Subject: Drive motor for the tracks of our pool robot

Hello,

We build tracked pool-cleaning robots and need a 22 V DC gear motor to drive the tracks. We expect to buy 50,000 a year.

At the output we need 49 r/min at 1.21 N·m, drawing about 14 W, and peaks of 4.2 N·m in both directions. Our board supplies reversible DC, gives 3 A at most and cuts off within 5 s of a stall. The unit must survive that. We want 600 running hours from it.

The motor sits in a dry box that reaches 60 °C inside. The output passes through the box wall into chlorinated water, up to 4 m deep and 35 °C. The wall is glass-filled plastic, 4 to 5 mm thick, with a hexagonal hole 24.2 mm across flats. Behind its inner face there is room for 105 mm of length, 120 mm of height and 75 mm of width. The unit may weigh 1.2 kg.

Our track hub has its own bearing and takes only torque from you, but it can push the shaft inward with 100 N. It fits an 8 mm shaft with two round driving lugs, 6 mm in diameter and 14.4 mm over their ends. The lugs' centre line lies 3.9 mm from the shaft tip, and the tip 20 mm from the wall's inner face.

Service staff must be able to release the unit from outside the box by undoing one thing. They carry a 44.45 mm spanner and tighten to 8 N·m. The electrical connection is a keyed two-pole plug of 3.96 mm pitch.

We assume a maker with the usual shops and suppliers of the small-motor trade: presswork, forging, moulding in plastic and rubber, casting, machining, gear cutting, powder metal, wire work, extrusion, winding, plating and painting, and stockists for standard parts.

Regards,
Purchasing, pool robots

**Design reasoning**

**What the track asks of the motor**

At 49 r/min, 1.21 N·m is 6.2 W. From 14 W at the plug, motor and gears together must return 44 %. The hard case is a stall at full voltage with a cold winding, held for 5 s. It sets the gear teeth, the shaft and the grip on the wall.

**Three spur stages, folded**

The supply is reversible DC, so a brushed motor needs no electronics. At 2,850 r/min it needs a ratio near 58.

A single worm stage would be the simplest. With a 4° lead angle and a friction of 0.06 it returns about 54 %, so the motor would have to give 11.5 W from 14 W. A small ferrite motor doesn't reach 82 %. Two spur stages need 7.6:1 each. With a 12-tooth pinion of module 1, the last wheel would be 93 mm across, and the room is 75 mm wide.

Three stages work: 37/10 × 50/12 × 45/12 = 57.81. At about 92.5 % a mesh they return 79 %. In one line their axes would put the output 58.6 mm from the motor, and the unit would stand about 135 mm high, above the 120 mm limit. I fold the train so that motor and output are 31 mm apart, in a flat box of 93.5 × 67 mm.

**A 63 mm motor for 26 mN·m**

The armature must give 1.21 / (57.81 × 0.79) = 26 mN·m. Two ferrite arcs in a 63 mm steel can face a 43 mm armature across a 0.5 mm gap. I estimate 0.227 mWb a pole. Twelve coils of 60 turns make 1,440 conductors, and 1,440 × 0.227 mWb / 2π = 0.052 N·m/A. The 86 m of 0.25 mm wire in two parallel paths has about 7.6 ohms cold.

The can returns half the flux each way. Even if only the 24 mm beside the magnets carried it, the 3 mm wall would see 1.6 T, so it is not saturated.

A cold stall draws about 2.7 A, which gives some 6.2 N·m at the output after losses. Warm, it is still about 5 N·m with the magnets at 20 °C. Five seconds at 22 V and 2.7 A put 300 J into 40 g of copper, a rise of about 19 K.

**Where plastic teeth may run**

The first mesh is the fastest, and there a glass-filled nylon wheel keeps the noise down. In a stall its teeth carry 0.14 N·m / 3 mm = 47 N. I estimate 54 MPa at their roots, against about 85 MPa that the nylon bears at 60 °C. The second mesh carries up to 173 N on teeth of module 0.5 and 4 mm width, over 200 MPa at the root, so from there on everything is steel.

The wheels of stages two and three are sintered, in a grade still to be chosen for that stress. At 50,000 a year pressing gives finished teeth, and the second wheel and its pinion come out as one piece. The first pinion is hobbed and case hardened, and the nylon wheel is moulded on its hub. The pinions have 10 and 12 teeth, which would be undercut, so their profiles are shifted by 0.4 module. Each centre distance is opened by 0.12 module for the scatter of moulded and sintered teeth.

Both clusters turn on fixed 3 mm hardened pins between housing and cover. Shims set 0.2 mm of end play on each side.

**Through the wall**

The mounting must hold 6.2 N·m in both directions. Tightened with 8 N·m, an M20 × 1 thread clamps with about 2 kN, and friction on the bushing's face holds some 4.5 N·m, too little. So a brass bushing carries a hexagonal key, 24 mm across flats and 2.8 mm high, that sits in the wall's own hole. The pressure on the flats peaks near 23 MPa in full contact; with the hole's 0.2 mm of play it has to be worked out against the wall's plastic. A single large nut clamps the wall. Its thread passes over the driving lugs, so nothing else comes off.

An O-ring in the bushing's face is squeezed by 23 %, after which the wall lies on metal. Two lip seals close the shaft. The bushing is knurled into the cover and its inner lip is flared, so it stays there for good.

The shaft is stainless 316. A stall twists its 8 mm part with 63 MPa. The edge of the cross hole sees about four times that, 250 MPa, against a yield of 400 MPa. A spring pin with two sleeves forms the lugs; its bending in a stall is still to be calculated.

Inward thrust goes from the shaft's shoulder into the output wheel and on to the 18 mm flange of the rear bush: 100 N on 104 mm² is about 1 MPa.

**Castings and mouldings**

Housing and cover are zinc die castings. Aluminium would save some 150 g, but the mass limit doesn't ask for it, and zinc fills 2 mm walls and small bosses well. Pin seats and bores are machined in one set-up in each casting, since they set the gear centres. Two dowels align the halves.

The motor's end shield is die-cast aluminium. The can is turned from tube with all its bores in one chucking, so magnets and bearings share an axis. The rear cap and brush holders are moulded in glass-filled PBT, which insulates the brushes. The laminations lock together in their die and leave it as one pack.

The cover also has a small peg and one corner without a rim. Neither carries load.

**Brushes and leads**

Two 5 × 5 mm brushes slide in brass guides. Each may wear by 6 mm. The spring rate is 0.12 N/mm, so the force is 1.4 N on a new brush and 0.6 N on a worn one. A lug on the cap fits a notch in the can and sets the brushes to the magnets, so that the motor runs alike both ways.

The current runs through a braid to a brass terminal at the holder's tip. Each lead is woven through two slots in its holder, so a pull doesn't reach the solder. Both end in the keyed plug.

**Bought parts**

Bearings 698 and 626, bushes, seals, pins, screws, magnets, brushes and commutator are stock or trade items. The front bearing's 8 mm bore passes over the 7.68 mm armature pinion, so the pinion is cut on the shaft itself.

**Building it and taking it out**

The motor is built first and screwed to the housing from inside. Three screws hold it, because the fourth place of the square lies under the first wheel. Clusters, output shaft and 6 g of grease follow, then gasket and cover. The lip seals go in from outside over a thin sleeve that covers the cross hole. Only then can the cross pin be driven in, since the seals wouldn't pass it.

In the robot, the nut comes off and frees the unit. Drawing it straight back takes 20.1 mm where the stated room leaves 12 mm, so removal has to be tried in the real box. Unless the opened box gives 93 + 20.1 = 113.1 mm behind the wall, the unit must become at least 8.1 mm shorter before release, with stronger magnets and a thicker can so that it still gives 4.2 N·m. Magnet grade, length of the armature pack, winding and can wall have to be worked out together for that, since they also set the speed. The model doesn't have these changes yet: it still shows the unit 93 mm deep behind the wall, with the present magnets and the 3 mm can. One screw frees each brush holder.

**Check against the brief**

- 49 r/min at 1.21 N·m and about 14 W: I calculate 48.6 r/min and 14.3 W warm. Slightly off on both, so turns and wire size need trimming together, since fewer turns alone would draw more; to be tested.
- Peak of 4.2 N·m: not shown. Ferrite loses 0.2 % per kelvin, so at 60 °C the warm stall falls from about 5 to 4.6 N·m, on an estimated flux. Stronger magnets must secure it; to be tested.
- Stall for 5 s, 3 A: survival isn't shown. The class B coating allows 130 °C, so before the 19 K the winding may have 111 °C, and its running temperature in the 60 °C box must be calculated. It draws 2.7 A at 20 °C but more when colder, so the drawing must set a least resistance.
- 600 hours in a 60 °C box: to be tested. The brushes may lose 0.01 mm an hour.
- Room: missed by 8.1 mm of length for going straight in or out, as said above. Once in place the unit fits: 93 mm behind the wall's face, about 108 mm high with the solder tails, 67 mm wide.
- 1.2 kg: met, at an estimated 1.0 kg.
- 100 N inward: met, at 1 MPa on the flange, of about 10 that sintered bronze bears.
- 4 m of chlorinated water at 35 °C: 0.4 bar on the lip seals; to be tested.
- Walls of 4 to 5 mm: met. After the chamfers the nut has 2.8 mm of full thread on the thin wall and 3.0 mm on the thick one.
- Hub, hole, plug, spanner and single fastening: met. The shaft tip stands 20.1 mm from the wall's inner face, with 0.2 mm of end play either way.

The weak spots are my own choices, and stay open. The nylon wheel is the first to suffer if the board cuts off late. Brush force more than halves over the brush's life, which a longer, softer spring would mend. The motor itself isn't watertight, so everything behind the wall depends on the two lip seals and the O-ring. The brass outside will tarnish and may lose zinc, and long exposure to chlorine needs a test; the remedy is a dezincification-resistant brass.

design.py (build123d, millimetres) builds the pieces and their assembly, and ends with product, the parts list, where each made piece names the folder of its shop programs. Its other words: bodies: what moves as one, the first standing still; joins: how the copies of a body hold; joints: a tree, each at 0 in the pose drawn; flexible: thin and springy; couples: gears, screws, belts and cables; springs: their two ends; cables: drawn only; order: each copy with the way it comes from, and how far; show: about six seconds of the product at work; stands: false if it is held, hung or bolted down; mounted: what a wall, door or bench holds; set: formed after fitting; part_of: the larger machine; in_place: wound, tied or threaded where it sits; yearly: how many are made in a year; spec: the ratings, loads, sizes and flows of such a product; drives: what moves each axis. Part 1 of 2:

FILE: design.py
"""Traction gear motor of a tracked pool cleaner: 22 V brushed motor, three spur stages (57.81 : 1), brass bulkhead fitting.

A piece's z runs along the shafts, from the output end toward the motor; x runs up the gearbox and y across it.
Names that end in _Z are depths from the cover's outer face.
"""
import math

from build123d import *


def polar(radius, angle, centre=(0, 0)):
    return centre[0] + radius * math.cos(math.radians(angle)), centre[1] + radius * math.sin(math.radians(angle))


def heading(start, end):
    return math.degrees(math.atan2(end[1] - start[1], end[0] - start[0]))


def slope(angle):
    return math.tan(math.radians(angle))


# Gear train: 37/10 x 50/12 x 45/12 = 57.81, so 2850 r/min at the armature give 49 r/min
MODULE_1, PINION_1, WHEEL_1 = 0.6, 10, 37
MODULE_2, PINION_2, WHEEL_2 = 0.5, 12, 50
MODULE_3, PINION_3, WHEEL_3 = 1.0, 12, 45
PRESSURE_ANGLE = 20
SHIFT = 0.4  # profile shift: plus on the pinions, minus on the steel wheels, none on the plastic wheel
BACKLASH = 0.07  # taken off each steel tooth, in modules
MESH_ROOM = 0.12  # added to each centre distance, in modules, for moulded and sintered teeth
CENTRES_1 = MODULE_1 * ((PINION_1 + WHEEL_1) / 2 + SHIFT + MESH_ROOM)
CENTRES_2 = MODULE_2 * ((PINION_2 + WHEEL_2) / 2 + MESH_ROOM)
CENTRES_3 = MODULE_3 * ((PINION_3 + WHEEL_3) / 2 + MESH_ROOM)

# The four axes, from the middle of the gearbox
OUTPUT = (15.5, 0)
MOTOR = (-15.5, 0)
SECOND = polar(CENTRES_3, 212.5, OUTPUT)  # in the closed boss of the cover
SPAN = math.dist(MOTOR, SECOND)
FOLD = math.degrees(math.acos((CENTRES_1**2 + SPAN**2 - CENTRES_2**2) / (2 * CENTRES_1 * SPAN)))
FIRST = polar(CENTRES_1, heading(MOTOR, SECOND) - FOLD, MOTOR)
CENTRE_HEIGHT = 65

# Die castings
DRAFT_LONG, DRAFT_POCKET, DRAFT_SHORT, DRAFT_CORE = 1.2, 2, 3, 5
BLEND = 0.8  # inside corners
STOCK = 0.4  # left on faces that are machined
LEAD_IN = 0.3
BOX_L, BOX_W, BOX_R = 93.5, 67, 14
CUT_BACK_R = 16.5  # the corner without a rim
SCREWS = [(x, y) for x in (-39.3, 39.3) for y in (-24, 24)]
DOWELS = [(-30.3, 29.4), (30.3, -29.4)]  # on a diagonal
M3, M4 = 3, 4
M3_PITCH, M4_PITCH = 0.5, 0.7
M3_CLEAR, M4_CLEAR = 3.4, 4.5
PIN_D, PIN_PRESS, PIN_SLIP, PIN_RUN = 3, 2.98, 3.03, 3.04  # gear pins, dowels and their holes
GEAR_PIN_L, DOWEL_L = 20, 6
FIRST_PIN_Z, SECOND_PIN_Z, DOWEL_Z = 1.4, -0.5, -0.4
PIN_ROOM = 0.6  # blind holes are drilled this much past their pins
PIN_STOP_D = 2.4  # the drilled hole under each reamed seat of the housing: the pin is pressed down to that step

# Cover
COVER_T, RIM_H, RIM_W, RIM_DRAFT = 2.3, 1.4, 1.7, 10
RIM_END = (26, -11)  # the rim leaves out the corner beyond this point
BOSS_D, BOSS_H = 10.8, 3.5
PEG, PEG_D, PEG_H = (43, -15.3), 3, 3.5
MARKS = [*((x, y) for x in (-27.5, 27.5) for y in (-24.5, 24.5)), (-41.3, 0)]  # ejector marks
MARK_D, MARK_DEPTH = 6, 0.2
COLLAR_D, COLLAR_Z, SPOT_D, SPOT_DEPTH = 29, 7, 27, 0.3  # bored collar for the bushing, and the spot face that it seats on
COLLAR_STOCK = (0.5, 0.27)  # at both ends of its drafted core
PAD_D, PAD_Z = 6.4, 3.7  # pads round the gear pins
RIB_T, COVER_RIB_H, COVER_RIBS = 1.6, 2, ((0, 23), (90, 27), (150, 44), (270, 27))  # angle and reach from the output
GASKET_T = 0.5

# Gear housing
JOINT_Z = COVER_T + GASKET_T
HOUSING_H, FLANGE_T, WALL, FLOOR_T = 19.4, 2.4, 2.2, 2
BODY_L, BODY_W, BODY_R = 85.8, 64.6, 26.5  # at the joint face
BACK_Z = JOINT_Z + HOUSING_H
FLOOR_Z = BACK_Z - FLOOR_T
GASKET_WINDOW, GASKET_DOWEL_D = (BODY_L - 2 * WALL, BODY_W - 2 * WALL, 30), 3.1
EAR_D, EAR_H = 7.4, 6.6  # bosses of the cover screws
DOWEL_BOSS_D, DOWEL_BOSS_H = 4.8, 4.3
REAR_BOSS_D, FIRST_BOSS_D = 17, 7
PILOT_D, PILOT_H, PILOT_PLAY = 18, FLOOR_T, 0.03  # centres the motor
MOTOR_SCREW_R, MOTOR_SCREW_ANGLES = 20, (-30, 60, 150)  # three places of a square, which clock the motor
MOTOR_SCREW_L, COVER_SCREW_L = 10, 10
LOCK_WASHER_D, LOCK_WASHER_H, LOCK_TEETH = 8, 0.8, 11

# Gears along their axes
SHIM_T, END_PLAY, WHEEL_GAP = 0.3, 0.2, 0.7  # end play on each side; a thicker or thinner shim sets it
WHEEL_1_W, WHEEL_2_W, WHEEL_3_W = 5, 4, 5
CLUSTER_Z = PAD_Z + SHIM_T + END_PLAY
WHEEL_3_Z = CLUSTER_Z + WHEEL_2_W + WHEEL_GAP
SECOND_L = WHEEL_2_W + WHEEL_GAP + WHEEL_3_W
WHEEL_1_Z = CLUSTER_Z + SECOND_L + 0.6
FIRST_TEETH_L = 5.7
FIRST_HUB_D, FIRST_HUB_L, FIRST_HUB_PROUD = 5, 5, 0.3  # knurled, under the moulded wheel; its end is the thrust face
FIRST_L = FIRST_TEETH_L + FIRST_HUB_L
FIRST_PAD_Z = CLUSTER_Z + FIRST_L + END_PLAY + SHIM_T
SECOND_PAD_Z = CLUSTER_Z + SECOND_L + END_PLAY + SHIM_T
PIN_SEATS = [  # in the housing: axis, and the depths of mouth, stop and drilled hole
    *((at, JOINT_Z, DOWEL_Z + DOWEL_L, DOWEL_Z + DOWEL_L + PIN_ROOM) for at in DOWELS),
    (SECOND, SECOND_PAD_Z, SECOND_PIN_Z + GEAR_PIN_L, SECOND_PIN_Z + GEAR_PIN_L + PIN_ROOM),
    (FIRST, FIRST_PAD_Z, FIRST_PIN_Z + GEAR_PIN_L, BACK_Z + PIN_ROOM)]
WHEEL_1_WEB, WHEEL_1_HUB_D, WHEEL_1_RIM_D, WHEEL_1_CONE = 2, 9, 16.6, 2.2  # a bell over the housing's boss, which holds 6 mm of the pin
WHEEL_3_HUB_D, WHEEL_3_RIM_D, WHEEL_3_DISH, DISH_DRAFT = 19, 35, 1, 12

# Output shaft
SHAFT_D, JOURNAL_D, RUN_PLAY, PRESS = 8, 6, 0.05, 0.02
TIP_Z, SHAFT_END_Z = -24.7, 19.7
SHAFT_CHAMFER = 0.5
CROSS_PIN_Z, CROSS_PIN_L, CROSS_PIN_WALL, CROSS_PIN_SLOT = -20.8, 14, 0.6, 0.36
CROSS_SINK_D = 4  # both mouths of the cross hole are countersunk, so that no edge meets a seal
SLEEVE_D, SLEEVE_L = 6, 3.2
OUTPUT_TURN = 34
SEAT_D, SEAT_AF, SEAT_PLAY = 11, 8, 0.1  # two flats drive the shaft; staking swells the seat and takes up the play
SHOULDER_T, WHEEL_SHOULDER_D, THRUST_WASHER_T = 1, 12.5, 0.5
SINK_DEPTH, SINK_LAND, STAKE_H = 0.7, 0.2, 0.5  # the staked end stays under the wheel's thrust face
SHOULDER_Z, SINK_Z = WHEEL_3_Z - SHOULDER_T, WHEEL_3_Z + WHEEL_3_W - SINK_DEPTH
BUSH_FLANGE_D, BUSH_FLANGE_T = 18, 2  # the rear flange takes inward thrust on 104 mm2 of the wheel's hub
FRONT_BUSH_D, FRONT_BUSH_L = 14, 10
REAR_BUSH_D, REAR_BUSH_L = 10, 6
FRONT_SEAT_Z = SHOULDER_Z - THRUST_WASHER_T - END_PLAY - BUSH_FLANGE_T
REAR_SEAT_Z = WHEEL_3_Z + WHEEL_3_W + END_PLAY + BUSH_FLANGE_T
REAR_BORE_Z = REAR_SEAT_Z + REAR_BUSH_L - BUSH_FLANGE_T + 0.5
THRUST_FACES = [(FIRST, FIRST_PAD_Z, FIRST_BOSS_D), (SECOND, SECOND_PAD_Z, PAD_D), (OUTPUT, REAR_SEAT_Z, REAR_BOSS_D)]  # in the housing, faced with its joint

# Bulkhead fitting. The bushing is fixed in the cover for good. The wall of the cleaner's motor box, 4 to 5 thick with a hexagonal hole of 24.2,
# goes over the cross pin onto the bushing's key, which takes the drive's reaction; the nut, tightened with 8 N m, clamps it to the bushing's hexagon.
WHITE_RING_D, WHITE_RING_BORE, WHITE_RING_T = 44, 26.4, 0.8
HEX_AF, HEX_T, HEX_CHAMFER, HEX_LAND, HEX_TURN = 36, 3.8, 15, 0.2, 22
HEX_Z = -WHITE_RING_T - HEX_T
KEY_AF, KEY_H = 24, 2.8
KEY_Z = HEX_Z - KEY_H
O_RING_BORE, O_RING_CORD = 29, 1.5
GROOVE_D, GROOVE_W, GROOVE_DEPTH = 29.3, 2.1, 1.15  # the wall squeezes the O-ring by 23 % and then lies on metal
NOSE_Z, NOSE_D, NOSE_CHAMFER = -13.1, 20, 0.5
NOSE_PITCH, RELIEF_D, RELIEF_W = 1, 18.4, 1.5  # M20 x 1 for the nut
NUT_AF, NUT_T, NUT_CORNER_D, NUT_SINK_D, NUT_SINK = 44.45, 3.5, 51, 21.3, 30
NUT_FACE_D, NUT_CROWN = 42, 0.5  # the face falls away toward the corners
STEP_D, TAIL_D = 26, 22  # the step seats on the cover's spot face, and the tail centres the bushing in its bore
KNURL_Z, KNURL_L = 0.7, 2.8  # a straight knurl behind the pilot cuts into the cover and carries the torque
LIP_BORE, FLARE, LIP_L = 19, 1, 1.1  # the tail's lip is flared into the collar's countersink
SEAL_W, SEAL_ROOM = 4, 0.3  # seat for DIN 3760 seals: each has this much more depth than its width
SEAL_LEAD_L, SEAL_LEAD_ANGLE = 1, 20  # eases their rubber into the bore
SEAL_MOUTH_D = FRONT_BUSH_D + 2 * SEAL_LEAD_L * slope(SEAL_LEAD_ANGLE)
SEAL_Z = FRONT_SEAT_Z + BUSH_FLANGE_T - FRONT_BUSH_L  # the seals go in from outside, and stop on the front bush
RECESS_D, RECESS_DEPTH, SHAFT_HOLE_D = 16, 0.45, 8.3  # the seal cap lies this far under the nose's end
SEAL_CAP_T = SEAL_Z - 2 * (SEAL_W + SEAL_ROOM) - NOSE_Z - RECESS_DEPTH  # the cap stops on its ledge, clear of the seals
SEAL_CAP_PRESS = 0.05

# Front end shield and can
CAN_D, CAN_L, CAN_CHAMFER = 63, 39, 0.5
CAN_BORE = 57  # the wall behind the magnets carries their flux
CAN_FRONT_BORE, CAN_FRONT_L = 58, 9  # takes the end shield's spigot and bosses
CAN_REAR_BORE, CAN_REAR_L = 59, 1.8  # takes the rear cap's spigot
CAN_STOP_BORE = 56  # a land stops the magnets, and clears the tie screws
NOTCH_W, NOTCH_DEPTH, NOTCH_ANGLE = 4, CAN_REAR_L, 270  # clocks the magnets to the rear cap
SHIELD_T = 3
CAN_Z = BACK_Z + SHIELD_T
SPIGOT_D, SPIGOT_H, SPIGOT_BORE = CAN_FRONT_BORE - 0.04, 3, 53.5
BEARING_D, BEARING_W, FRONT_BEARING_Z, REAR_BEARING_Z = 19, 6, 27.5, 79
BEARING_BOSS_D, SHIELD_HOLE_D = 24.4, 14
SHIELD_BOSS_H, MOTOR_BOSS_D, TIE_BOSS_D, SHIELD_RIB_H = 8, 8, 6.4, 2.5
TIE_R, TIE_ANGLES = 26, (90, 270)
TIE_SCREW_L, TIE_BOSS_H = 45, 11.5

# Magnets and armature
MAGNET_Z, MAGNET_L, MAGNET_BORE, MAGNET_GAP, GLUE_LINE = 38, 24, 44, 20, 0.05
MAGNET_WIRE, MAGNET_SPRING_LEG, MAGNET_SPRING_Y = 1.2, 10, 23.2
MAGNET_SPRING_R = (MAGNET_GAP - MAGNET_WIRE) / 2 + 0.1  # its legs press on the magnets' edges
ROTOR_D, STACK_Z, STACK_BORE, SHEET_T, SHEETS, SLOTS = 43, 40, 9, 0.5, 40, 12
STACK_L = SHEETS * SHEET_T
TOOTH_W, SLOT_FLOOR_R, SLOT_TOP_R, SHOE_R, SLOT_MOUTH = 2.8, 10.5, 19, 20.4, 2.2
STITCH_D, STITCH_H, STITCH_R, STITCHES = 2, 0.25, 7.5, 3  # half-sheared pegs lock and clock each sheet to the next
EPOXY_T, END_TURN_H, END_TURN_D, EPOXY_PAST = 0.25, 4, 34, 1  # the coat runs along the shaft, past the end turns
PINION_Z, PINION_W, NECK_D, SHOULDER_D, CENTRE_HOLE_D = 14.2, 5.6, 4.9, 10.5, 2
COMMUTATOR_Z, COMMUTATOR_L, COMMUTATOR_D, COMMUTATOR_HUB_D, BAR_GAP = 67.5, 10.5, 18, 15, 0.5
HOOK_W, HOOK_H = 1.4, 1.3
ARMATURE_END_Z, SEAT_OVER = 85.4, 0.005  # bearing seats are k5
WAVE_WASHER_H = 1

# Rear cap, from the can's rear face
CAP_Z = CAN_Z + CAN_L
MOULD_DRAFT, SLIDE_DRAFT = 1, 0.6
CAP_FLANGE_T, CUP_D, CUP_H, CAP_WALL = 3.2, 55, 13.4, 2.4
CAP_SPIGOT_D, CAP_SPIGOT_BORE, CAP_SPIGOT_H, CAP_LEDGE = CAN_REAR_BORE - 0.15, 55.8, 1.6, 0.5
CHAMBER_D, CHAMBER_H = 23.6, 14.4  # round the commutator
CAP_SEAT_D, CAP_SEAT_H = BEARING_D + 0.01, REAR_BEARING_Z + BEARING_W + WAVE_WASHER_H - CAP_Z
SCALLOP_W, TIE_SEAT_D, TIE_SEAT_H, WASHER_T, SPRING_WASHER_T = 10.6, 7.2, 6.5, 0.5, 0.8
SOCKET_FROM, SOCKET_TO, SOCKET_WALL, SOCKET_PLAY = 14, 27.9, 2.2, 0.1

# Brush gear, along the radius
BRUSH_Z, BRUSH_ANGLE = 74, 152  # the rear cap's x points that way
HOLDER_FROM, HOLDER_TO, HOLDER_W, HOLDER_CORNER = 12.5, 46, 8.3, 2
WING_W, WING_T = 14, 3.7
LUG, LUG_R, LUG_PLAY = (24.6, 5.4), 2.3, 0.3  # beside the brush's channel; a screw draws it against the roof of the socket
LUG_SCREW_D, LUG_SCREW_L, LUG_PILOT_D, LUG_CLEAR_D = 2.2, 9.5, 1.65, 2.4
DOME_H = BRUSH_Z - CAP_Z + HOLDER_W / 2 + CAP_WALL  # of the rear cap, over its sockets
GRIP_FROM, GRIP_TO, GRIP_H = 32.4, 41, 0.6
LEAD_D, LEAD_Y, LEAD_SLOTS, LEAD_SLOT_L, LEAD_SLOT_W = 1.5, -5.2, (32, 41.2), 5.8, 1.7
BRUSH_W, BRUSH_L = 5, 14  # may wear by 6
BRAID_D, BRAID_R, BRAID_TURNS, BRAID_HOLE_D = 0.8, 1.3, 2.5, 1  # coiled inside the spring, with slack for the brush's wear
GUIDE_FROM, GUIDE_L, GUIDE_T, GUIDE_BORE, GUIDE_SEAM = 10.5, 13.5, 0.3, 5.2, 0.2
GUIDE_TAB_W, GUIDE_TAB_L, WINDOW_L, WINDOW_W = 2.4, 1, 1.8, 3  # the guide's tab is folded into a window of the holder
GUIDE_TAB_FLAT = GUIDE_TAB_L + math.pi / 4 * GUIDE_T
GUIDE_W = GUIDE_BORE + 2 * GUIDE_T
CHANNEL_W = 5.3
TERMINAL_R, TERMINAL_T, TERMINAL_BEND = 41.5, 0.46, 0.4  # the blade that seats the spring
BLADE_TOP, CLIP_GAP, CLIP_TO, CLIP_PLAY = 2.4, 1.31, 45.2, 0.2  # the terminal clips round the holder's front wall, in a notch
TAG_FROM, TAG_W = 43, 4.8
TAIL_W, TAIL_END = 1.6, (45.3, 7.6)  # the solder tail slants out past the holder's corner
TAB_R, TAB_W = 41.1, 3.4
TAB_L, TAB_WINDOW_L = 1, 1.2  # the tab is folded into a window of the holder
TAB_FLAT = TAB_L + math.pi / 4 * TERMINAL_T
BRUSH_BACK = math.sqrt(COMMUTATOR_D**2 - BRUSH_W**2) / 2 + BRUSH_L
SPRING_D, SPRING_WIRE, SPRING_FREE, SPRING_COILS = 4.6, 0.35, 30, 16  # 1.4 N on the brush
SPRING_L = TERMINAL_R - BRUSH_BACK
PLUG_SIZE, PLUG_PITCH, CONTACT_W, CONTACT_L = (13, 7.9, 6), 3.96, 2.4, 9

BASE = (Align.CENTER, Align.CENTER, Align.MIN)
TOP = (Align.CENTER, Align.CENTER, Align.MAX)


def section(*points, radius=0):
    """Half section (radius, z) of a round piece, to be revolved about z; radius rounds its corners."""
    with BuildSketch(Plane.XZ) as sketch:
        with BuildLine():
            if radius:
                FilletPolyline(*points, radius=radius, close=True)
            else:
                Polyline(*points, close=True)
        make_face()
    return sketch.sketch


def rounded(corners):
    """The face inside corners (x, y, radius)."""
    with BuildSketch() as sketch:
        with BuildLine():
            FilletPolyline(*(c[:2] for c in corners), radius=[c[2] for c in corners], close=True)
        make_face()
    return sketch.sketch


def stud(diameter, height, blend=BLEND, edge=0.4, draft=DRAFT_SHORT):
    """A drafted boss on z = 0, blended into the face that it stands on; diameter is at its top."""
    foot = diameter / 2 + height * slope(draft)
    with BuildPart() as boss:
        outline = [(0, -0.2), (foot + blend, -0.2), (foot + blend, 0), (foot, 0), (diameter / 2, height), (0, height)]
        revolve(section(*outline, radius=[0, 0, 0, blend, edge, 0]), Axis.Z)
    return boss.part


def rib(length, height, free_end=False):
    """A drafted rib on z = 0, from the origin along x, blended into the face that it stands on."""
    top, foot, blend = RIB_T / 2, RIB_T / 2 + height * slope(DRAFT_CORE), 0.6
    with BuildPart() as web:
        with BuildSketch(Plane.YZ):
            with BuildLine():
                FilletPolyline((0, -0.2), (foot + blend, -0.2), (foot + blend, 0), (foot, 0), (top, height), (0, height), radius=[0, 0, 0, blend, 0.4, 0], close=True)
            make_face()
            mirror(about=Plane.YZ)
        extrude(amount=length)
        if free_end:
            with Locations((length, 0, 0)):
                add(stud(RIB_T, height, blend, draft=DRAFT_CORE))
    return web.part


def seat(diameter, depth, lead=LEAD_IN):
    """The room of a flat-bottomed hole from z = 0 along z, with a chamfer at its mouth."""
    with BuildPart() as hole:
        revolve(section((0, 0), (diameter / 2 + lead, 0), (diameter / 2, lead), (diameter / 2, depth), (0, depth)), Axis.Z)
    return hole.part


def tip_diameter(module, teeth, shift):
    return module * (teeth + 2 + 2 * shift)


def gear(module, teeth, shift, thinning=BACKLASH):
    """Outline of an involute spur gear with a tooth on +x."""
    pressure = math.radians(PRESSURE_ANGLE)
    base, tip = module * teeth / 2 * math.cos(pressure), tip_diameter(module, teeth, shift) / 2
    root, round_root = tip - 2.25 * module, 0.3 * module

    def half_tooth(radius):
        roll = math.acos(min(base / radius, 1))
        thick = (math.pi / 2 + 2 * shift * math.tan(pressure) - thinning) / teeth
        return math.degrees(thick + math.tan(pressure) - pressure - math.tan(roll) + roll)

    radii = [root + round_root + (tip - root - round_root) * k / 6 for k in range(7)]
    foot, spread = half_tooth(radii[0]), math.degrees(round_root / root)
    edges = []
    for k in range(teeth):
        middle = 360 * k / teeth
        for side in (-1, 1):
            flank = [polar(r, middle + side * half_tooth(r)) for r in radii]
            hollow = polar(root + 0.3 * round_root, middle + side * (foot + 0.3 * spread))
            edges += [Edge.make_spline([Vector(p) for p in flank]), Edge.make_three_point_arc(flank[0], hollow, polar(root, middle + side * (foot + spread)))]
        edges.append(Edge.make_three_point_arc(*(polar(tip, middle + side * half_tooth(tip)) for side in (-1, 0, 1))))
        edges.append(Edge.make_three_point_arc(*(polar(root, middle + a) for a in (foot + spread, 180 / teeth, 360 / teeth - foot - spread))))
    return Face(Wire(edges))


# ---------------------------------------------------------------- gearbox


def box_corners(inset=0.0):
    """Corners (x, y, radius) of cover, gasket and flange."""
    x, y = BOX_L / 2 - inset, BOX_W / 2 - inset
    return [(-x, -y, BOX_R - inset), (x, -y, CUT_BACK_R - inset), (x, y, BOX_R - inset), (-x, y, BOX_R - inset)]


def collar_core():
    """The cast hole for the bushing: a lead-in outside, stock for boring, and the countersink for the flared lip inside."""
    bore, lead, (waist, mouth) = TAIL_D / 2, SPOT_DEPTH + LEAD_IN, COLLAR_STOCK
    with BuildPart() as core:
        revolve(section((0, 0), (bore + lead, 0), (bore - waist, lead + waist), (bore - mouth, COLLAR_Z - FLARE - mouth), (bore + FLARE, COLLAR_Z), (0, COLLAR_Z)), Axis.Z)
    return core.part


def cover_casting():
    with BuildPart() as cover:
        with BuildSketch(Plane.XY.offset(COVER_T)):
            add(rounded(box_corners()))
        extrude(amount=-COVER_T - RIM_H, taper=DRAFT_SHORT)
        with BuildSketch():  # the field inside the rim
            add(rounded(box_corners(RIM_W)))
        extrude(amount=-RIM_H, taper=-RIM_DRAFT, mode=Mode.SUBTRACT)
        fillet(cover.edges().group_by(Axis.Z)[0], 0.4)
        with BuildSketch():  # the corner without a rim
            with Locations(RIM_END):
                Rectangle(BOX_W, BOX_W, align=(Align.MIN, Align.MAX))
        extrude(amount=-2 * RIM_H, taper=-RIM_DRAFT, mode=Mode.SUBTRACT)
        with BuildSketch():
            with Locations(*MARKS):
                Circle(MARK_D / 2)
        extrude(amount=MARK_DEPTH, taper=20, mode=Mode.SUBTRACT)
        with Locations(Location(SECOND, (180, 0, 0))):
            add(stud(BOSS_D, BOSS_H, edge=0.8))
        with Locations(Location(PEG, (180, 0, 0))):
            add(stud(PEG_D, PEG_H, blend=0.5, edge=0.6))
        with Locations((*OUTPUT, COVER_T)):
            add(stud(COLLAR_D, COLLAR_Z - COVER_T))
            for angle, reach in COVER_RIBS:
                add(rib(reach, COVER_RIB_H, free_end=True), rotation=(0, 0, angle))
        with Locations((*FIRST, COVER_T), (*SECOND, COVER_T)):
            add(stud(PAD_D, PAD_Z - COVER_T, blend=0.4, edge=0.2, draft=10))
        with Locations(OUTPUT):
            add(collar_core(), mode=Mode.SUBTRACT)
        with BuildSketch(Plane.XY.offset(PAD_Z)):  # cored for the reamer
            with Locations(SECOND):
                Circle(PIN_D / 2 - STOCK / 2)
        extrude(amount=SECOND_PIN_Z - PAD_Z, taper=DRAFT_SHORT, mode=Mode.SUBTRACT)
    return cover.part


def make_cover():
    with BuildPart() as cover:
        add(cover_casting())
        with Locations(OUTPUT):
            Cylinder(TAIL_D / 2, COLLAR_Z, align=BASE, mode=Mode.SUBTRACT)
            Cylinder(SPOT_D / 2, SPOT_DEPTH, align=BASE, mode=Mode.SUBTRACT)
        with Locations(*SCREWS):
            Cylinder(M4_CLEAR / 2, COVER_T, align=BASE, mode=Mode.SUBTRACT)
        with Locations(*(Location((*at, COVER_T), (180, 0, 0)) for at in DOWELS)):
            add(seat(PIN_SLIP, COVER_T), mode=Mode.SUBTRACT)
        for at, end in ((FIRST, FIRST_PIN_Z), (SECOND, SECOND_PIN_Z)):
            with Locations(Location((*at, PAD_Z), (180, 0, 0))):
                add(seat(PIN_SLIP, PAD_Z - end + PIN_ROOM), mode=Mode.SUBTRACT)
    return cover.part


def make_gasket():
    with BuildPart() as gasket:
        with BuildSketch():
            add(rounded(box_corners()))
            RectangleRounded(*GASKET_WINDOW, mode=Mode.SUBTRACT)
            with Locations(*SCREWS):
                Circle(M4_CLEAR / 2, mode=Mode.SUBTRACT)
            with Locations(*DOWELS):
                Circle(GASKET_DOWEL_D / 2, mode=Mode.SUBTRACT)
        extrude(amount=GASKET_T)
    return gasket.part


def housing_casting():
    floor = FLOOR_Z - JOINT_Z
    with BuildPart() as pocket:
        with BuildSketch(Plane.XY.offset(-STOCK)):
            RectangleRounded(BODY_L - 2 * WALL, BODY_W - 2 * WALL, BODY_R - WALL)
        extrude(amount=floor + STOCK, taper=DRAFT_POCKET)
        fillet(pocket.edges().group_by(Axis.Z)[-1], BLEND)
    with BuildPart() as housing:
        with BuildSketch():
            RectangleRounded(BODY_L, BODY_W, BODY_R)
        extrude(amount=HOUSING_H, taper=DRAFT_LONG)
        fillet(housing.edges().group_by(Axis.Z)[-1], 0.5)
        with BuildSketch(Plane.XY.offset(-STOCK)):
            add(rounded(box_corners()))
        extrude(amount=FLANGE_T + STOCK, taper=DRAFT_SHORT)
        fillet(housing.edges().filter_by_position(Axis.Z, FLANGE_T - 0.01, FLANGE_T + 0.01), 0.5)
        with Locations(*((*at, FLANGE_T) for at in SCREWS)):
            add(stud(EAR_D, EAR_H - FLANGE_T))
        with Locations(*((*at, FLANGE_T) for at in DOWELS)):
            add(stud(DOWEL_BOSS_D, DOWEL_BOSS_H - FLANGE_T, blend=0.4, draft=DRAFT_CORE))
        add(pocket.part, mode=Mode.SUBTRACT)
        with Locations(Location((*OUTPUT, floor), (180, 0, 0))):
            add(stud(REAR_BOSS_D, FLOOR_Z - REAR_SEAT_Z + STOCK, edge=0.2))
        with Locations(Location((*SECOND, floor), (180, 0, 0))):
            add(stud(PAD_D, FLOOR_Z - SECOND_PAD_Z + STOCK, blend=0.5, edge=0.2, draft=DRAFT_POCKET))
        with Locations(Location((*FIRST, floor), (180, 0, 0))):
            add(stud(FIRST_BOSS_D, FLOOR_Z - FIRST_PAD_Z + STOCK, edge=0.2))
        with BuildSketch(Plane.XY.offset(-STOCK)):  # cored for the cover screws
            with Locations(*SCREWS):
                Circle((M4 - M4_PITCH - STOCK / 2) / 2)
        extrude(amount=EAR_H - 1, taper=DRAFT_POCKET, mode=Mode.SUBTRACT)
        with BuildSketch(Plane.XY.offset(REAR_SEAT_Z - STOCK - JOINT_Z)):  # cored for the rear bush
            with Locations(OUTPUT):
                Circle(REAR_BUSH_D / 2 - STOCK / 2)
        extrude(amount=REAR_BORE_Z - REAR_SEAT_Z + STOCK, taper=DRAFT_SHORT, mode=Mode.SUBTRACT)
        with BuildSketch(Plane.XY.offset(floor)):  # cored for the motor's pilot
            with Locations(MOTOR):
                Circle(PILOT_D / 2 - STOCK / 2)
        extrude(amount=FLOOR_T, taper=DRAFT_CORE, mode=Mode.SUBTRACT)
    return housing.part


def make_housing():
    with BuildPart() as housing:
        add(housing_casting())
        split(bisect_by=Plane.XY)  # faced joint
        for at, depth, diameter in THRUST_FACES:
            with Locations((*at, depth - JOINT_Z)):
                Cylinder(diameter / 2 + 1, 2 * STOCK, align=TOP, mode=Mode.SUBTRACT)
        with Locations(*SCREWS):
            Cylinder(M4 / 2, EAR_H, align=BASE, mode=Mode.SUBTRACT)
        for at, mouth, stop, drilled in PIN_SEATS:
            with Locations((*at, mouth - JOINT_Z)):
                add(seat(PIN_PRESS, stop - mouth), mode=Mode.SUBTRACT)
                Cylinder(PIN_STOP_D / 2, drilled - mouth, align=BASE, mode=Mode.SUBTRACT)
        with Locations((*OUTPUT, REAR_SEAT_Z - JOINT_Z)):
            add(seat(REAR_BUSH_D, REAR_BORE_Z - REAR_SEAT_Z), mode=Mode.SUBTRACT)
        with Locations((*MOTOR, HOUSING_H)):
            Cylinder(PILOT_D / 2, FLOOR_T, align=TOP, mode=Mode.SUBTRACT)
            with Locations(*(polar(MOTOR_SCREW_R, a) for a in MOTOR_SCREW_ANGLES)):
                Cylinder(M4_CLEAR / 2, FLOOR_T, align=TOP, mode=Mode.SUBTRACT)
    return housing.part


def make_first_pinion():
    with BuildPart() as pinion:
        extrude(gear(MODULE_2, PINION_2, SHIFT), amount=FIRST_TEETH_L, dir=(0, 0, 1))
        Cylinder(FIRST_HUB_D / 2, FIRST_L, align=BASE)
        Cylinder(PIN_RUN / 2, FIRST_L, align=BASE, mode=Mode.SUBTRACT)
    return pinion.part


def make_first_wheel():
    """z = 0 lies on the ends of the pinion's teeth. A cold stall puts 54 MPa on the roots, of the 85 that glass-filled nylon bears at 60 C."""
    hub, rim, lean = WHEEL_1_HUB_D / 2, WHEEL_1_RIM_D / 2, slope(DRAFT_SHORT)
    front, floor = WHEEL_1_Z - CLUSTER_Z - FIRST_TEETH_L, FIRST_HUB_L - FIRST_HUB_PROUD
    web, back, neck = front + WHEEL_1_WEB, front + WHEEL_1_W, front - WHEEL_1_CONE
    with BuildPart() as wheel:
        extrude(Plane.XY.offset(front) * gear(MODULE_1, WHEEL_1, 0, thinning=0), amount=WHEEL_1_W, dir=(0, 0, 1))
        revolve(section((0, 0), (hub - neck * lean, 0), (hub, neck), (hub + WHEEL_1_CONE, front), (0, front), radius=[0, 0.3, 1, 0, 0]), Axis.Z)
        revolve(section((0, floor), (hub, floor), (hub + web - floor, web), (rim - (back - web) * lean, web), (rim, back), (0, back), radius=[0, 0.5, 1, 0.6, 0, 0]), Axis.Z, mode=Mode.SUBTRACT)
        Cylinder(FIRST_HUB_D / 2, FIRST_HUB_L, align=BASE, mode=Mode.SUBTRACT)
    return wheel.part


def make_second_cluster():
    with BuildPart() as cluster:
        extrude(gear(MODULE_2, WHEEL_2, -SHIFT), amount=WHEEL_2_W, dir=(0, 0, 1))
        extrude(gear(MODULE_3, PINION_3, SHIFT), amount=SECOND_L, dir=(0, 0, 1))
        Cylinder(PIN_RUN / 2, SECOND_L, align=BASE, mode=Mode.SUBTRACT)
    return cluster.part


def wheel_seat():
    """Across the output wheel's hole: round, with two flats."""
    with BuildSketch() as hole:
        Circle(SEAT_D / 2)
        Rectangle(2 * SEAT_D, SEAT_AF, mode=Mode.INTERSECT)
    return hole.face()


def make_output_wheel():
    hub, rim, lean = WHEEL_3_HUB_D / 2, WHEEL_3_RIM_D / 2, WHEEL_3_DISH * slope(DISH_DRAFT)
    sink, land = WHEEL_3_W - SINK_DEPTH, SEAT_D / 2 + SINK_LAND
    with BuildPart() as wheel:
        extrude(gear(MODULE_3, WHEEL_3, -SHIFT), amount=WHEEL_3_W, dir=(0, 0, 1))
        for face, web in ((0, WHEEL_3_DISH), (WHEEL_3_W, WHEEL_3_W - WHEEL_3_DISH)):
            revolve(section((hub, face), (hub + lean, web), (rim - lean, web), (rim, face), radius=[0, 0.5, 0.5, 0]), Axis.Z, mode=Mode.SUBTRACT)
        extrude(wheel_seat(), amount=WHEEL_3_W, dir=(0, 0, 1), mode=Mode.SUBTRACT)
        revolve(section((0, sink), (land, sink), (land + SINK_DEPTH, WHEEL_3_W), (0, WHEEL_3_W)), Axis.Z, mode=Mode.SUBTRACT)  # takes the staked end
    return wheel.part


def make_output_shaft(staked=True):
    """Cold-drawn bar, 400 MPa yield. Its z is the depth from the cover's outer face."""
    front, rear, shoulder = (SHAFT_D - RUN_PLAY) / 2, (JOURNAL_D - RUN_PLAY) / 2, WHEEL_SHOULDER_D / 2
    play, end = (0, SINK_Z + STAKE_H) if staked else (SEAT_PLAY, WHEEL_3_Z + WHEEL_3_W)
    round_part, land = (SEAT_D - play) / 2, SEAT_D / 2 + SINK_LAND
    head = [(round_part, SINK_Z), (land, SINK_Z), (land + STAKE_H, end)] if staked else [(round_part, end - LEAD_IN), (round_part - LEAD_IN, end)]
    with BuildPart() as shaft:
        revolve(section((0, TIP_Z), (front - SHAFT_CHAMFER, TIP_Z), (front, TIP_Z + SHAFT_CHAMFER), (front, SHOULDER_Z), (shoulder, SHOULDER_Z), (shoulder, WHEEL_3_Z),
                        (round_part, WHEEL_3_Z), *head, (rear, end),
                        (rear, SHAFT_END_Z - SHAFT_CHAMFER), (rear - SHAFT_CHAMFER, SHAFT_END_Z), (0, SHAFT_END_Z)), Axis.Z)
        with Locations((0, 0, WHEEL_3_Z)):
            with PolarLocations((SEAT_AF - play) / 2, 2, 90):
                Box(SEAT_D, 2 * SEAT_D, 2 * WHEEL_3_W, align=(Align.MIN, Align.CENTER, Align.MIN), mode=Mode.SUBTRACT)
        with Locations(*(Location((side * front, 0, CROSS_PIN_Z), (0, side * 90, 0)) for side in (1, -1))):
            CounterSinkHole(PIN_D / 2, CROSS_SINK_D / 2, SHAFT_D, counter_sink_angle=90)
    return shaft.part


def make_sleeve():
    with BuildPart() as sleeve:
        Cylinder(SLEEVE_D / 2, SLEEVE_L, align=BASE)
        chamfer(sleeve.edges().filter_by(GeomType.CIRCLE), LEAD_IN)
        with Locations((0, 0, SLEEVE_L)):
            CounterSinkHole(PIN_D / 2, PIN_D / 2 + LEAD_IN, counter_sink_angle=90)
    return sleeve.part


# ---------------------------------------------------------------- bulkhead fitting


def hexagon_rim():
    """Corners (radius, z) of the bushing's hexagon, from the key outward: the O-ring's groove and the chamfer."""
    groove, face, corner = GROOVE_D / 2, HEX_AF / 2 - HEX_LAND, HEX_AF / math.sqrt(3)
    return [(groove, HEX_Z), (groove, HEX_Z + GROOVE_DEPTH), (groove + GROOVE_W, HEX_Z + GROOVE_DEPTH), (groove + GROOVE_W, HEX_Z),
            (face, HEX_Z), (corner, HEX_Z + (corner - face) * slope(HEX_CHAMFER))]


def make_bushing(flared=True):
    """Its z is the depth from the cover's outer face. Pilot, bush seat and seal seat are turned in one chucking."""
    nose, relief, step, tail, lip = NOSE_D / 2, RELIEF_D / 2, STEP_D / 2, (TAIL_D + PRESS) / 2, LIP_BORE / 2
    bore, recess, ledge, root = FRONT_BUSH_D / 2, RECESS_D / 2, NOSE_Z + RECESS_DEPTH + SEAL_CAP_T, COLLAR_Z - FLARE
    if flared:
        end = [(tail, root), (tail + FLARE, COLLAR_Z), (lip + FLARE, COLLAR_Z), (lip, root)]
    else:
        end = [(tail, root + LIP_L - LEAD_IN), (tail - LEAD_IN, root + LIP_L), (lip, root + LIP_L)]
    with BuildPart() as bushing:
        with BuildSketch(Plane.XY.offset(NOSE_Z)):
            RegularPolygon(HEX_AF / 2, 6, major_radius=False)
        extrude(amount=root + LIP_L - NOSE_Z)
        revolve(section((recess + LEAD_IN, NOSE_Z), (nose - NOSE_CHAMFER, NOSE_Z), (nose, NOSE_Z + NOSE_CHAMFER), (nose, KEY_Z - RELIEF_W), (relief, KEY_Z - RELIEF_W), (relief, HEX_Z),
                        *hexagon_rim(), (HEX_AF / math.sqrt(3), -WHITE_RING_T), (step, -WHITE_RING_T), (step, SPOT_DEPTH), (tail, SPOT_DEPTH), *end,
                        (lip, FRONT_SEAT_Z), (bore + SHAFT_CHAMFER, FRONT_SEAT_Z), (bore, FRONT_SEAT_Z - SHAFT_CHAMFER), (bore, ledge + SEAL_LEAD_L), (SEAL_MOUTH_D / 2, ledge),
                        (recess, ledge), (recess, NOSE_Z + LEAD_IN)), Axis.Z, mode=Mode.INTERSECT)
        with BuildSketch(Plane.XY.offset(KEY_Z)):  # key for the wall
            RegularPolygon(KEY_AF / 2, 6, major_radius=False)
            Circle(bore, mode=Mode.SUBTRACT)
        extrude(amount=KEY_H)
    return bushing.part


def make_nut():
    """z = 0 is its outer face. Its thread passes over the cross pin and its sleeves."""
    thread, sink, corner = NOSE_D / 2, NUT_SINK_D / 2, NUT_CORNER_D / 2
    with BuildPart() as nut:
        with BuildSketch():
            RegularPolygon(NUT_AF / 2, 6, major_radius=False)
        extrude(amount=NUT_T)
        revolve(section((thread, (sink - thread) * slope(NUT_SINK)), (sink, 0), (NUT_FACE_D / 2, 0), (corner, NUT_CROWN), (corner, NUT_T), (thread, NUT_T)), Axis.Z, mode=Mode.INTERSECT)
    return nut.part


def make_seal_cap():
    """Shuts the seals in; z = 0 is its outer face."""
    with BuildPart() as cap:
        Cylinder((RECESS_D + SEAL_CAP_PRESS) / 2, SEAL_CAP_T, align=BASE)
        chamfer(cap.edges().sort_by(Axis.Z)[-1], LEAD_IN)
        Hole(SHAFT_HOLE_D / 2)
    return cap.part


def ring(outside, bore, thickness, edge=0):
    with BuildPart() as washer:
        with BuildSketch():
            Circle(outside / 2)
            Circle(bore / 2, mode=Mode.SUBTRACT)
        extrude(amount=thickness)
        if edge:
            chamfer(washer.edges().filter_by(GeomType.CIRCLE), edge)
    return washer.part


def make_white_ring():
    return ring(WHITE_RING_D, WHITE_RING_BORE, WHITE_RING_T)


# ---------------------------------------------------------------- stator


def shield_casting():
    """z = 0 is the finished face that lies on the gear housing."""
    seat_z = FRONT_BEARING_Z - BACK_Z
    top, rim, spigot_top = seat_z + BEARING_W, CAN_D / 2 + STOCK, SHIELD_T + SPIGOT_H
    lean, core = slope(DRAFT_SHORT), slope(DRAFT_CORE)
    with BuildPart() as shield:
        outline = [(PILOT_D / 2 + STOCK, -PILOT_H), (PILOT_D / 2 + STOCK + PILOT_H * lean, -STOCK), (rim + SHIELD_T * lean, -STOCK), (rim, SHIELD_T + STOCK),
                   (SPIGOT_D / 2 + STOCK + SPIGOT_H * lean, SHIELD_T + STOCK), (SPIGOT_D / 2 + STOCK, spigot_top),
                   (SPIGOT_BORE / 2, spigot_top), (SPIGOT_BORE / 2 - 2 * SPIGOT_H * lean, SHIELD_T), (BEARING_BOSS_D / 2 + top * lean, SHIELD_T), (BEARING_BOSS_D / 2, top),
                   (BEARING_D / 2 - STOCK / 2, top), (BEARING_D / 2 - STOCK / 2 - BEARING_W * core, seat_z + STOCK),
                   (SHIELD_HOLE_D / 2, seat_z + STOCK), (SHIELD_HOLE_D / 2 - (seat_z + PILOT_H) * core, -PILOT_H)]
        revolve(section(*outline, radius=[0, 0, 0, 0, 0, 0, 0, BLEND, BLEND, 0, 0, 0, 0, 0]), Axis.Z)
        for angles, radius, diameter, height in ((MOTOR_SCREW_ANGLES, MOTOR_SCREW_R, MOTOR_BOSS_D, SHIELD_BOSS_H), (TIE_ANGLES, TIE_R, TIE_BOSS_D, TIE_BOSS_H)):
            with Locations(*((*polar(radius, a), SHIELD_T) for a in angles)):
                add(stud(diameter, height - SHIELD_T, draft=2))
            with Locations(*(Location((*polar(BEARING_BOSS_D / 2 - 0.5, a), SHIELD_T), a) for a in angles)):
                add(rib(radius - BEARING_BOSS_D / 2, SHIELD_RIB_H))
    return shield.part


def make_end_shield():
    seat_z, pilot, spigot = FRONT_BEARING_Z - BACK_Z, (PILOT_D - PILOT_PLAY) / 2, SPIGOT_D / 2
    top = seat_z + BEARING_W
    with BuildPart() as shield:
        add(shield_casting())
        revolve(section((0, -PILOT_H), (pilot - LEAD_IN, -PILOT_H), (pilot, LEAD_IN - PILOT_H), (pilot, 0), (CAN_D / 2, 0),
                        (CAN_D / 2, SHIELD_T - CAN_CHAMFER), (CAN_D / 2 - CAN_CHAMFER, SHIELD_T), (spigot, SHIELD_T), (spigot, TIE_BOSS_H + 1), (0, TIE_BOSS_H + 1)), Axis.Z, mode=Mode.INTERSECT)
        with Locations(Location((0, 0, top), (180, 0, 0))):
            add(seat(BEARING_D, BEARING_W), mode=Mode.SUBTRACT)
        with Locations(*(polar(MOTOR_SCREW_R, a) for a in MOTOR_SCREW_ANGLES)):
            Cylinder(M4 / 2, SHIELD_BOSS_H, align=BASE, mode=Mode.SUBTRACT)
        with Locations(*(polar(TIE_R, a) for a in TIE_ANGLES)):
            Cylinder(M3 / 2, TIE_BOSS_H, align=BASE, mode=Mode.SUBTRACT)
    return shield.part


def make_can():
    outer, front, stop, bore, rear = CAN_D / 2, CAN_FRONT_BORE / 2, CAN_STOP_BORE / 2, CAN_BORE / 2, CAN_REAR_BORE / 2
    step, ledge = MAGNET_Z - CAN_Z, CAN_L - CAN_REAR_L
    with BuildPart() as can:
        revolve(section((front + LEAD_IN, 0), (outer - CAN_CHAMFER, 0), (outer, CAN_CHAMFER), (outer, CAN_L - LEAD_IN), (outer - LEAD_IN, CAN_L),
                        (rear + LEAD_IN, CAN_L), (rear, CAN_L - LEAD_IN), (rear, ledge), (bore + LEAD_IN, ledge), (bore, ledge - LEAD_IN), (bore, step),
                        (stop, step), (stop, CAN_FRONT_L), (front, CAN_FRONT_L), (front, LEAD_IN)), Axis.Z)
        with Locations(Location((*polar(rear, NOTCH_ANGLE), CAN_L), NOTCH_ANGLE)):
            Box(6, NOTCH_W, NOTCH_DEPTH, align=TOP, mode=Mode.SUBTRACT)
    return can.part


def make_magnet():
    with BuildPart() as magnet:
        with BuildSketch():
            Circle(CAN_BORE / 2 - GLUE_LINE)
            Circle(MAGNET_BORE / 2, mode=Mode.SUBTRACT)
            split(bisect_by=Plane.YZ.offset(MAGNET_GAP / 2))
        extrude(amount=MAGNET_L)
        chamfer(magnet.edges().filter_by(GeomType.CIRCLE).group_by(SortBy.RADIUS)[-1], 0.5)
    return magnet.part


def make_magnet_spring():
    """A bow of wire that spreads the two magnets; z = 0 is the centre of the bow."""
    half = MAGNET_SPRING_R
    with BuildPart() as spring:
        with BuildLine(Plane.XZ):
            leg = Line((-half, MAGNET_SPRING_LEG), (-half, 0))
            bow = JernArc(leg @ 1, leg % 1, half, 180)
            Line(bow @ 1, (half, MAGNET_SPRING_LEG))
        with BuildSketch(Plane.XY.offset(MAGNET_SPRING_LEG)):
            with Locations((-half, 0)):
                Circle(MAGNET_WIRE / 2)
        sweep()
    return spring.part


def holder_section(play=0.0):
    """Across a brush holder's barrel, seen along x."""
    half = HOLDER_W / 2
    narrow = half - HOLDER_W * slope(MOULD_DRAFT)
    with BuildSketch() as barrel:
        with BuildLine():
            corners = [(-half - play, -half), (half + play, -half), (narrow + play, half + play), (-narrow - play, half + play)]
            FilletPolyline(*corners, radius=[0, 0, HOLDER_CORNER, HOLDER_CORNER], close=True)
        make_face()
    return barrel.face()


def socket_room(length):
    """The room for a brush holder in the rear cap, along x from the commutator's chamber, with the pocket for its lug."""
    start = Plane.YZ.offset(HOLDER_FROM - 2).shift_origin((HOLDER_FROM - 2, 0, BRUSH_Z - CAP_Z))
    with BuildPart() as room:
        with BuildSketch(start):
            with Locations((0, -HOLDER_W / 2)):
                RectangleRounded(LUG[1] + LUG_R + LUG_PLAY, HOLDER_W + SOCKET_PLAY, LUG_PLAY, align=Align.MIN)
        extrude(amount=length, taper=-SLIDE_DRAFT)
        split(bisect_by=Plane.YZ.offset(LUG[0] - LUG_R - LUG_PLAY))
        extrude(start * holder_section(SOCKET_PLAY), amount=length, dir=(1, 0, 0), taper=-SLIDE_DRAFT)
    return room.part

def cap_moulding():
    """z = 0 lies on the can; the brush sockets lie along x."""
    lean, cup, roof = slope(MOULD_DRAFT), CUP_D / 2, CUP_H - CAP_WALL
    brush, hub, moulded_seat = BRUSH_Z - CAP_Z, BEARING_D / 2 + CAP_WALL, BEARING_D / 2 - STOCK / 2
    socket_half = HOLDER_W / 2 + SOCKET_WALL
    pocket_from, pocket_w = (v + side * (LUG_R + LUG_PLAY + SOCKET_WALL) for v, side in zip(LUG, (-1, 1)))
    scallops = [Rot(0, 0, a - BRUSH_ANGLE) * Pos(TIE_R, 0) for a in TIE_ANGLES]
    with BuildPart() as room:  # the inside
        revolve(section((0, -CAP_SPIGOT_H), (CAP_SPIGOT_BORE / 2, -CAP_SPIGOT_H), (CAP_SPIGOT_BORE / 2 - 2 * lean, CAP_LEDGE), (cup - CAP_WALL + roof * lean, CAP_LEDGE), (cup - CAP_WALL, roof),
                        (CHAMBER_D / 2 + 4 * lean, roof), (CHAMBER_D / 2, CHAMBER_H), (moulded_seat, CHAMBER_H), (moulded_seat - BEARING_W * lean, CAP_SEAT_H), (0, CAP_SEAT_H),
                        radius=[0, 0, 0, 0, 1, 0.5, 0.5, 0, 0, 0]), Axis.Z)
        for diameter, start in ((SCALLOP_W + 2 * SOCKET_WALL, TIE_SEAT_H - CAP_WALL), (TIE_SEAT_D, CAP_LEDGE)):  # walls round the scallops, and bosses under the tie screws
            with BuildSketch(Plane.XY.offset(start)):
                with Locations(*scallops):
                    Circle(diameter / 2)
            extrude(amount=roof - start, taper=-MOULD_DRAFT, mode=Mode.SUBTRACT)
        with BuildSketch(Plane.XY.offset(brush - socket_half)):  # walls round the sockets
            with PolarLocations(SOCKET_FROM, 2):
                Rectangle(cup, 2 * socket_half, align=(Align.MIN, Align.CENTER))
            with PolarLocations(pocket_from, 2):
                RectangleRounded(cup, pocket_w, 1.8, align=Align.MIN)
        extrude(amount=roof - brush + socket_half, taper=-MOULD_DRAFT, mode=Mode.SUBTRACT)
    with BuildPart() as band:  # over both sockets and their pockets
        with BuildSketch(Plane.XY.offset(CAP_FLANGE_T)):
            end = [(SOCKET_TO, -socket_half - 0.3, 2.5), (SOCKET_TO, pocket_w + 0.3, 1.8), (pocket_from, pocket_w + 0.3, 1.8), (pocket_from, socket_half + 0.3, 1)]
            add(rounded([(side * x, side * y, radius) for side in (1, -1) for x, y, radius in end]))
        extrude(amount=DOME_H - CAP_FLANGE_T, taper=MOULD_DRAFT)
        fillet(band.edges().group_by(Axis.Z)[-1], 1)
    with BuildPart() as cap:
        revolve(section((0, -CAP_SPIGOT_H), (CAP_SPIGOT_D / 2 - LEAD_IN, -CAP_SPIGOT_H), (CAP_SPIGOT_D / 2, LEAD_IN - CAP_SPIGOT_H), (CAP_SPIGOT_D / 2, 0),
                        (CAN_D / 2, 0), (CAN_D / 2 - CAP_FLANGE_T * lean, CAP_FLANGE_T), (cup + (CUP_H - CAP_FLANGE_T) * lean, CAP_FLANGE_T), (cup, CUP_H),
                        (CHAMBER_D / 2 + CAP_WALL + 4 * lean, CUP_H), (CHAMBER_D / 2 + CAP_WALL, DOME_H), (hub + BEARING_W * lean, DOME_H), (hub, CAP_SEAT_H + CAP_WALL), (0, CAP_SEAT_H + CAP_WALL),
                        radius=[0, 0, 0, 0, 0, 0.3, 0.5, 0.5, 0.5, 0.8, 0.5, 1.5, 0]), Axis.Z)
        add(band.part)
        with BuildSketch(Plane.XY.offset(CAP_FLANGE_T)):  # seats of the tie screws
            with Locations(*scallops):
                Circle(TIE_SEAT_D / 2)
        extrude(amount=TIE_SEAT_H - CAP_FLANGE_T, taper=MOULD_DRAFT)
        with BuildSketch(Plane.XY.offset(TIE_SEAT_H)):
            with Locations(*scallops):
                SlotCenterPoint((SCALLOP_W / 2, 0), (0, 0), SCALLOP_W)
        extrude(amount=CUP_H, taper=-MOULD_DRAFT, mode=Mode.SUBTRACT)
        with BuildSketch():  # lug in the can's notch
            with PolarLocations(CAN_D / 2 - 0.2, 1, NOTCH_ANGLE - BRUSH_ANGLE):
                Rectangle(3, NOTCH_W - 0.15, align=(Align.MAX, Align.CENTER))
        extrude(amount=-CAP_SPIGOT_H, taper=MOULD_DRAFT)
        add(room.part, mode=Mode.SUBTRACT)
        with PolarLocations(0, 2):
            add(socket_room(cup), mode=Mode.SUBTRACT)
        with BuildSketch():
            with Locations(*scallops):
                Circle(M3_CLEAR / 2)
        extrude(amount=TIE_SEAT_H, taper=-SLIDE_DRAFT, mode=Mode.SUBTRACT)
        with Locations(*((side * LUG[0], side * LUG[1], DOME_H) for side in (1, -1))):
            Hole(LUG_CLEAR_D / 2, DOME_H - brush)
    return cap.part


def make_rear_cap():
    with BuildPart() as cap:
        add(cap_moulding())
        with Locations((0, 0, CHAMBER_H)):
            add(seat(CAP_SEAT_D, CAP_SEAT_H - CHAMBER_H), mode=Mode.SUBTRACT)
    return cap.part


# ---------------------------------------------------------------- brush gear: x is the radius, z = 0 the middle of the brush


def channel_rooms(past=0.0):
    """The seat of the brass guide, and the spring's channel behind it; both widen toward their mouths."""
    shoulder, rooms = GUIDE_FROM + GUIDE_L, []
    for width, corner, end in ((GUIDE_W, 2 * GUIDE_T, HOLDER_FROM - past), (CHANNEL_W, GUIDE_T, HOLDER_TO + past)):
        with BuildPart() as room:
            with BuildSketch(Plane.YZ.offset(shoulder)):
                RectangleRounded(width, width, corner)
            extrude(amount=end - shoulder, taper=-SLIDE_DRAFT)
        rooms.append(room.part)
    return rooms


def make_brush_holder():
    front, lug_from, lug_to, lug_side = -HOLDER_W / 2, LUG[0] - LUG_R, SOCKET_TO + 0.8, LUG[1] + LUG_R
    socket_roof = Plane(origin=(HOLDER_FROM - 2, 0, HOLDER_W / 2 + SOCKET_PLAY), z_dir=(-slope(SLIDE_DRAFT), 0, 1))
    with BuildPart() as holder:
        with BuildSketch(Plane.XY.offset(front)):  # lug, whose top lies on the roof of the socket
            add(rounded([(lug_from, 0, 0), (lug_to, 0, 0), (lug_to, lug_side, 0.5), (lug_from, lug_side, LUG_R)]))
        extrude(amount=HOLDER_W + 1, taper=MOULD_DRAFT)
        split(bisect_by=socket_roof, keep=Keep.BOTTOM)
        extrude(Plane.YZ.offset(HOLDER_FROM) * holder_section(), amount=HOLDER_TO - HOLDER_FROM, dir=(1, 0, 0))
        with BuildSketch(Plane.XY.offset(front)):  # wings, which stop on the rear cap
            with Locations((SOCKET_TO, 0)):
                Rectangle(HOLDER_TO, WING_W, align=(Align.MIN, Align.CENTER))
        extrude(amount=WING_T, taper=MOULD_DRAFT)
        with BuildSketch(Plane.XY.offset(front + WING_T)):  # raised grips
            with Locations((GRIP_FROM, 0)):
                Rectangle(GRIP_TO - GRIP_FROM, WING_W - 2 * WING_T * slope(MOULD_DRAFT), align=(Align.MIN, Align.CENTER))
        extrude(amount=GRIP_H, taper=MOULD_DRAFT)
        split(bisect_by=Plane.YZ.offset(HOLDER_TO), keep=Keep.BOTTOM)
        add(channel_rooms(), mode=Mode.SUBTRACT)
        with BuildSketch(Plane.XY.offset(front)):
            with Locations((GUIDE_FROM + GUIDE_L, 0)):  # window for the guide's tab
                Rectangle(WINDOW_L, WINDOW_W, align=(Align.MIN, Align.CENTER))
            with Locations((TAB_R, 0)):  # window for the terminal's tab
                Rectangle(TAB_WINDOW_L, TAB_W + CLIP_PLAY, align=(Align.MAX, Align.CENTER))
            with Locations((CLIP_TO, 0)):  # notch for the terminal's clip
                Rectangle(HOLDER_TO - CLIP_TO, TAG_W + CLIP_PLAY, align=(Align.MIN, Align.CENTER))
        extrude(amount=-front, mode=Mode.SUBTRACT)
        with BuildSketch(Plane.XY.offset(front)):  # pilot hole, which widens toward the screw
            with Locations(LUG):
                Circle(LUG_PILOT_D / 2)
        extrude(amount=HOLDER_W + 1, taper=-SLIDE_DRAFT, mode=Mode.SUBTRACT)
        with BuildSketch(Plane.XY.offset(front)):  # the lead is woven through these slots, which take its pull
            with Locations(*((x, LEAD_Y) for x in LEAD_SLOTS)):
                SlotOverall(LEAD_SLOT_L, LEAD_SLOT_W)
        extrude(amount=WING_T + GRIP_H, taper=-SLIDE_DRAFT, mode=Mode.SUBTRACT)
    return holder.part


def tab(thickness, length, flat, folded):
    """Section of a tab that leaves a strip along y; the inside of its fold is the origin, and it is folded toward x."""
    with BuildSketch() as outline:
        if folded:
            Circle(thickness)
            Rectangle(thickness, thickness, align=(Align.MAX, Align.MIN), mode=Mode.INTERSECT)
            Rectangle(length, thickness, align=Align.MIN)
        else:
            Rectangle(thickness, flat, align=(Align.MAX, Align.MIN))
    return outline.sketch


def make_brush_guide(folded=True):
    with BuildPart() as guide:
        with BuildSketch(Plane.YZ):
            RectangleRounded(GUIDE_W, GUIDE_W, 2 * GUIDE_T)
            RectangleRounded(GUIDE_BORE, GUIDE_BORE, GUIDE_T, mode=Mode.SUBTRACT)
            Rectangle(GUIDE_SEAM, GUIDE_W, align=(Align.CENTER, Align.MIN), mode=Mode.SUBTRACT)
        extrude(amount=GUIDE_L)
        with BuildSketch(Plane(origin=(GUIDE_L, 0, -GUIDE_W / 2), x_dir=(0, 0, -1), z_dir=(0, -1, 0))):
            add(tab(GUIDE_T, GUIDE_TAB_L, GUIDE_TAB_FLAT, folded))
        extrude(amount=GUIDE_TAB_W / 2, both=True)
    return guide.part


def tail_corners():
    """The solder tail's outline, from the side of the tag."""
    x, y = TAIL_END
    return [(TAG_FROM + TAIL_W, TAG_W / 2), (x + TAIL_W, y), (x, y), (TAG_FROM, TAG_W / 2)]


def make_terminal(folded=True):
    """With brush and spring already on its braid, it is pushed into the mouth of the holder, and clips round the front wall."""
    front, inner, outer = -HOLDER_W / 2, TERMINAL_BEND, TERMINAL_BEND + TERMINAL_T
    under, leg, back = front - TERMINAL_T, front + CLIP_GAP, TERMINAL_R + TERMINAL_T
    with BuildPart() as terminal:
        with BuildSketch(Plane.XZ):
            with BuildLine():
                FilletPolyline((TAG_FROM, under), (CLIP_TO + outer, under), (CLIP_TO + outer, leg + TERMINAL_T), (back, leg + TERMINAL_T), (back, BLADE_TOP),
                               (TERMINAL_R, BLADE_TOP), (TERMINAL_R, leg), (CLIP_TO + inner, leg), (CLIP_TO + inner, front), (TAG_FROM, front),
                               radius=[0, outer, outer, inner, 0, 0, outer, inner, inner, 0], close=True)
            make_face()
        extrude(amount=TAG_W / 2, both=True)
        chamfer(terminal.edges().filter_by(Axis.X).group_by(Axis.Z)[-1], LEAD_IN)
        with Locations(Location((TERMINAL_R, 0, 0), (0, 90, 0))):  # the braid is soldered in here before the terminal is fitted
            Cylinder(BRAID_HOLE_D / 2, TERMINAL_T, align=BASE, mode=Mode.SUBTRACT)
        with BuildSketch(Plane.XY.offset(under)):
            Polygon(*tail_corners(), align=None)
            with Locations((TAB_R, 0)):
                Rectangle(TAG_FROM - TAB_R, TAB_W, align=(Align.MIN, Align.CENTER))
        extrude(amount=TERMINAL_T)
        with BuildSketch(Plane(origin=(TAB_R, 0, front), x_dir=(0, 0, 1), z_dir=(0, -1, 0))):
            add(tab(TERMINAL_T, TAB_L, TAB_FLAT, folded))
        extrude(amount=TAB_W / 2, both=True)
    return terminal.part


def make_brush():
    with BuildPart() as brush:
        with Locations((BRUSH_BACK, 0, 0)):
            Box(BRUSH_L, BRUSH_W, BRUSH_W, align=(Align.MAX, Align.CENTER, Align.CENTER))
        chamfer(brush.edges().filter_by(Axis.X), 0.3)
        Cylinder(COMMUTATOR_D / 2, 2 * BRUSH_W, mode=Mode.SUBTRACT)
    return brush.part


def make_brush_spring():
    return ring(SPRING_D, SPRING_D - 2 * SPRING_WIRE, SPRING_L)
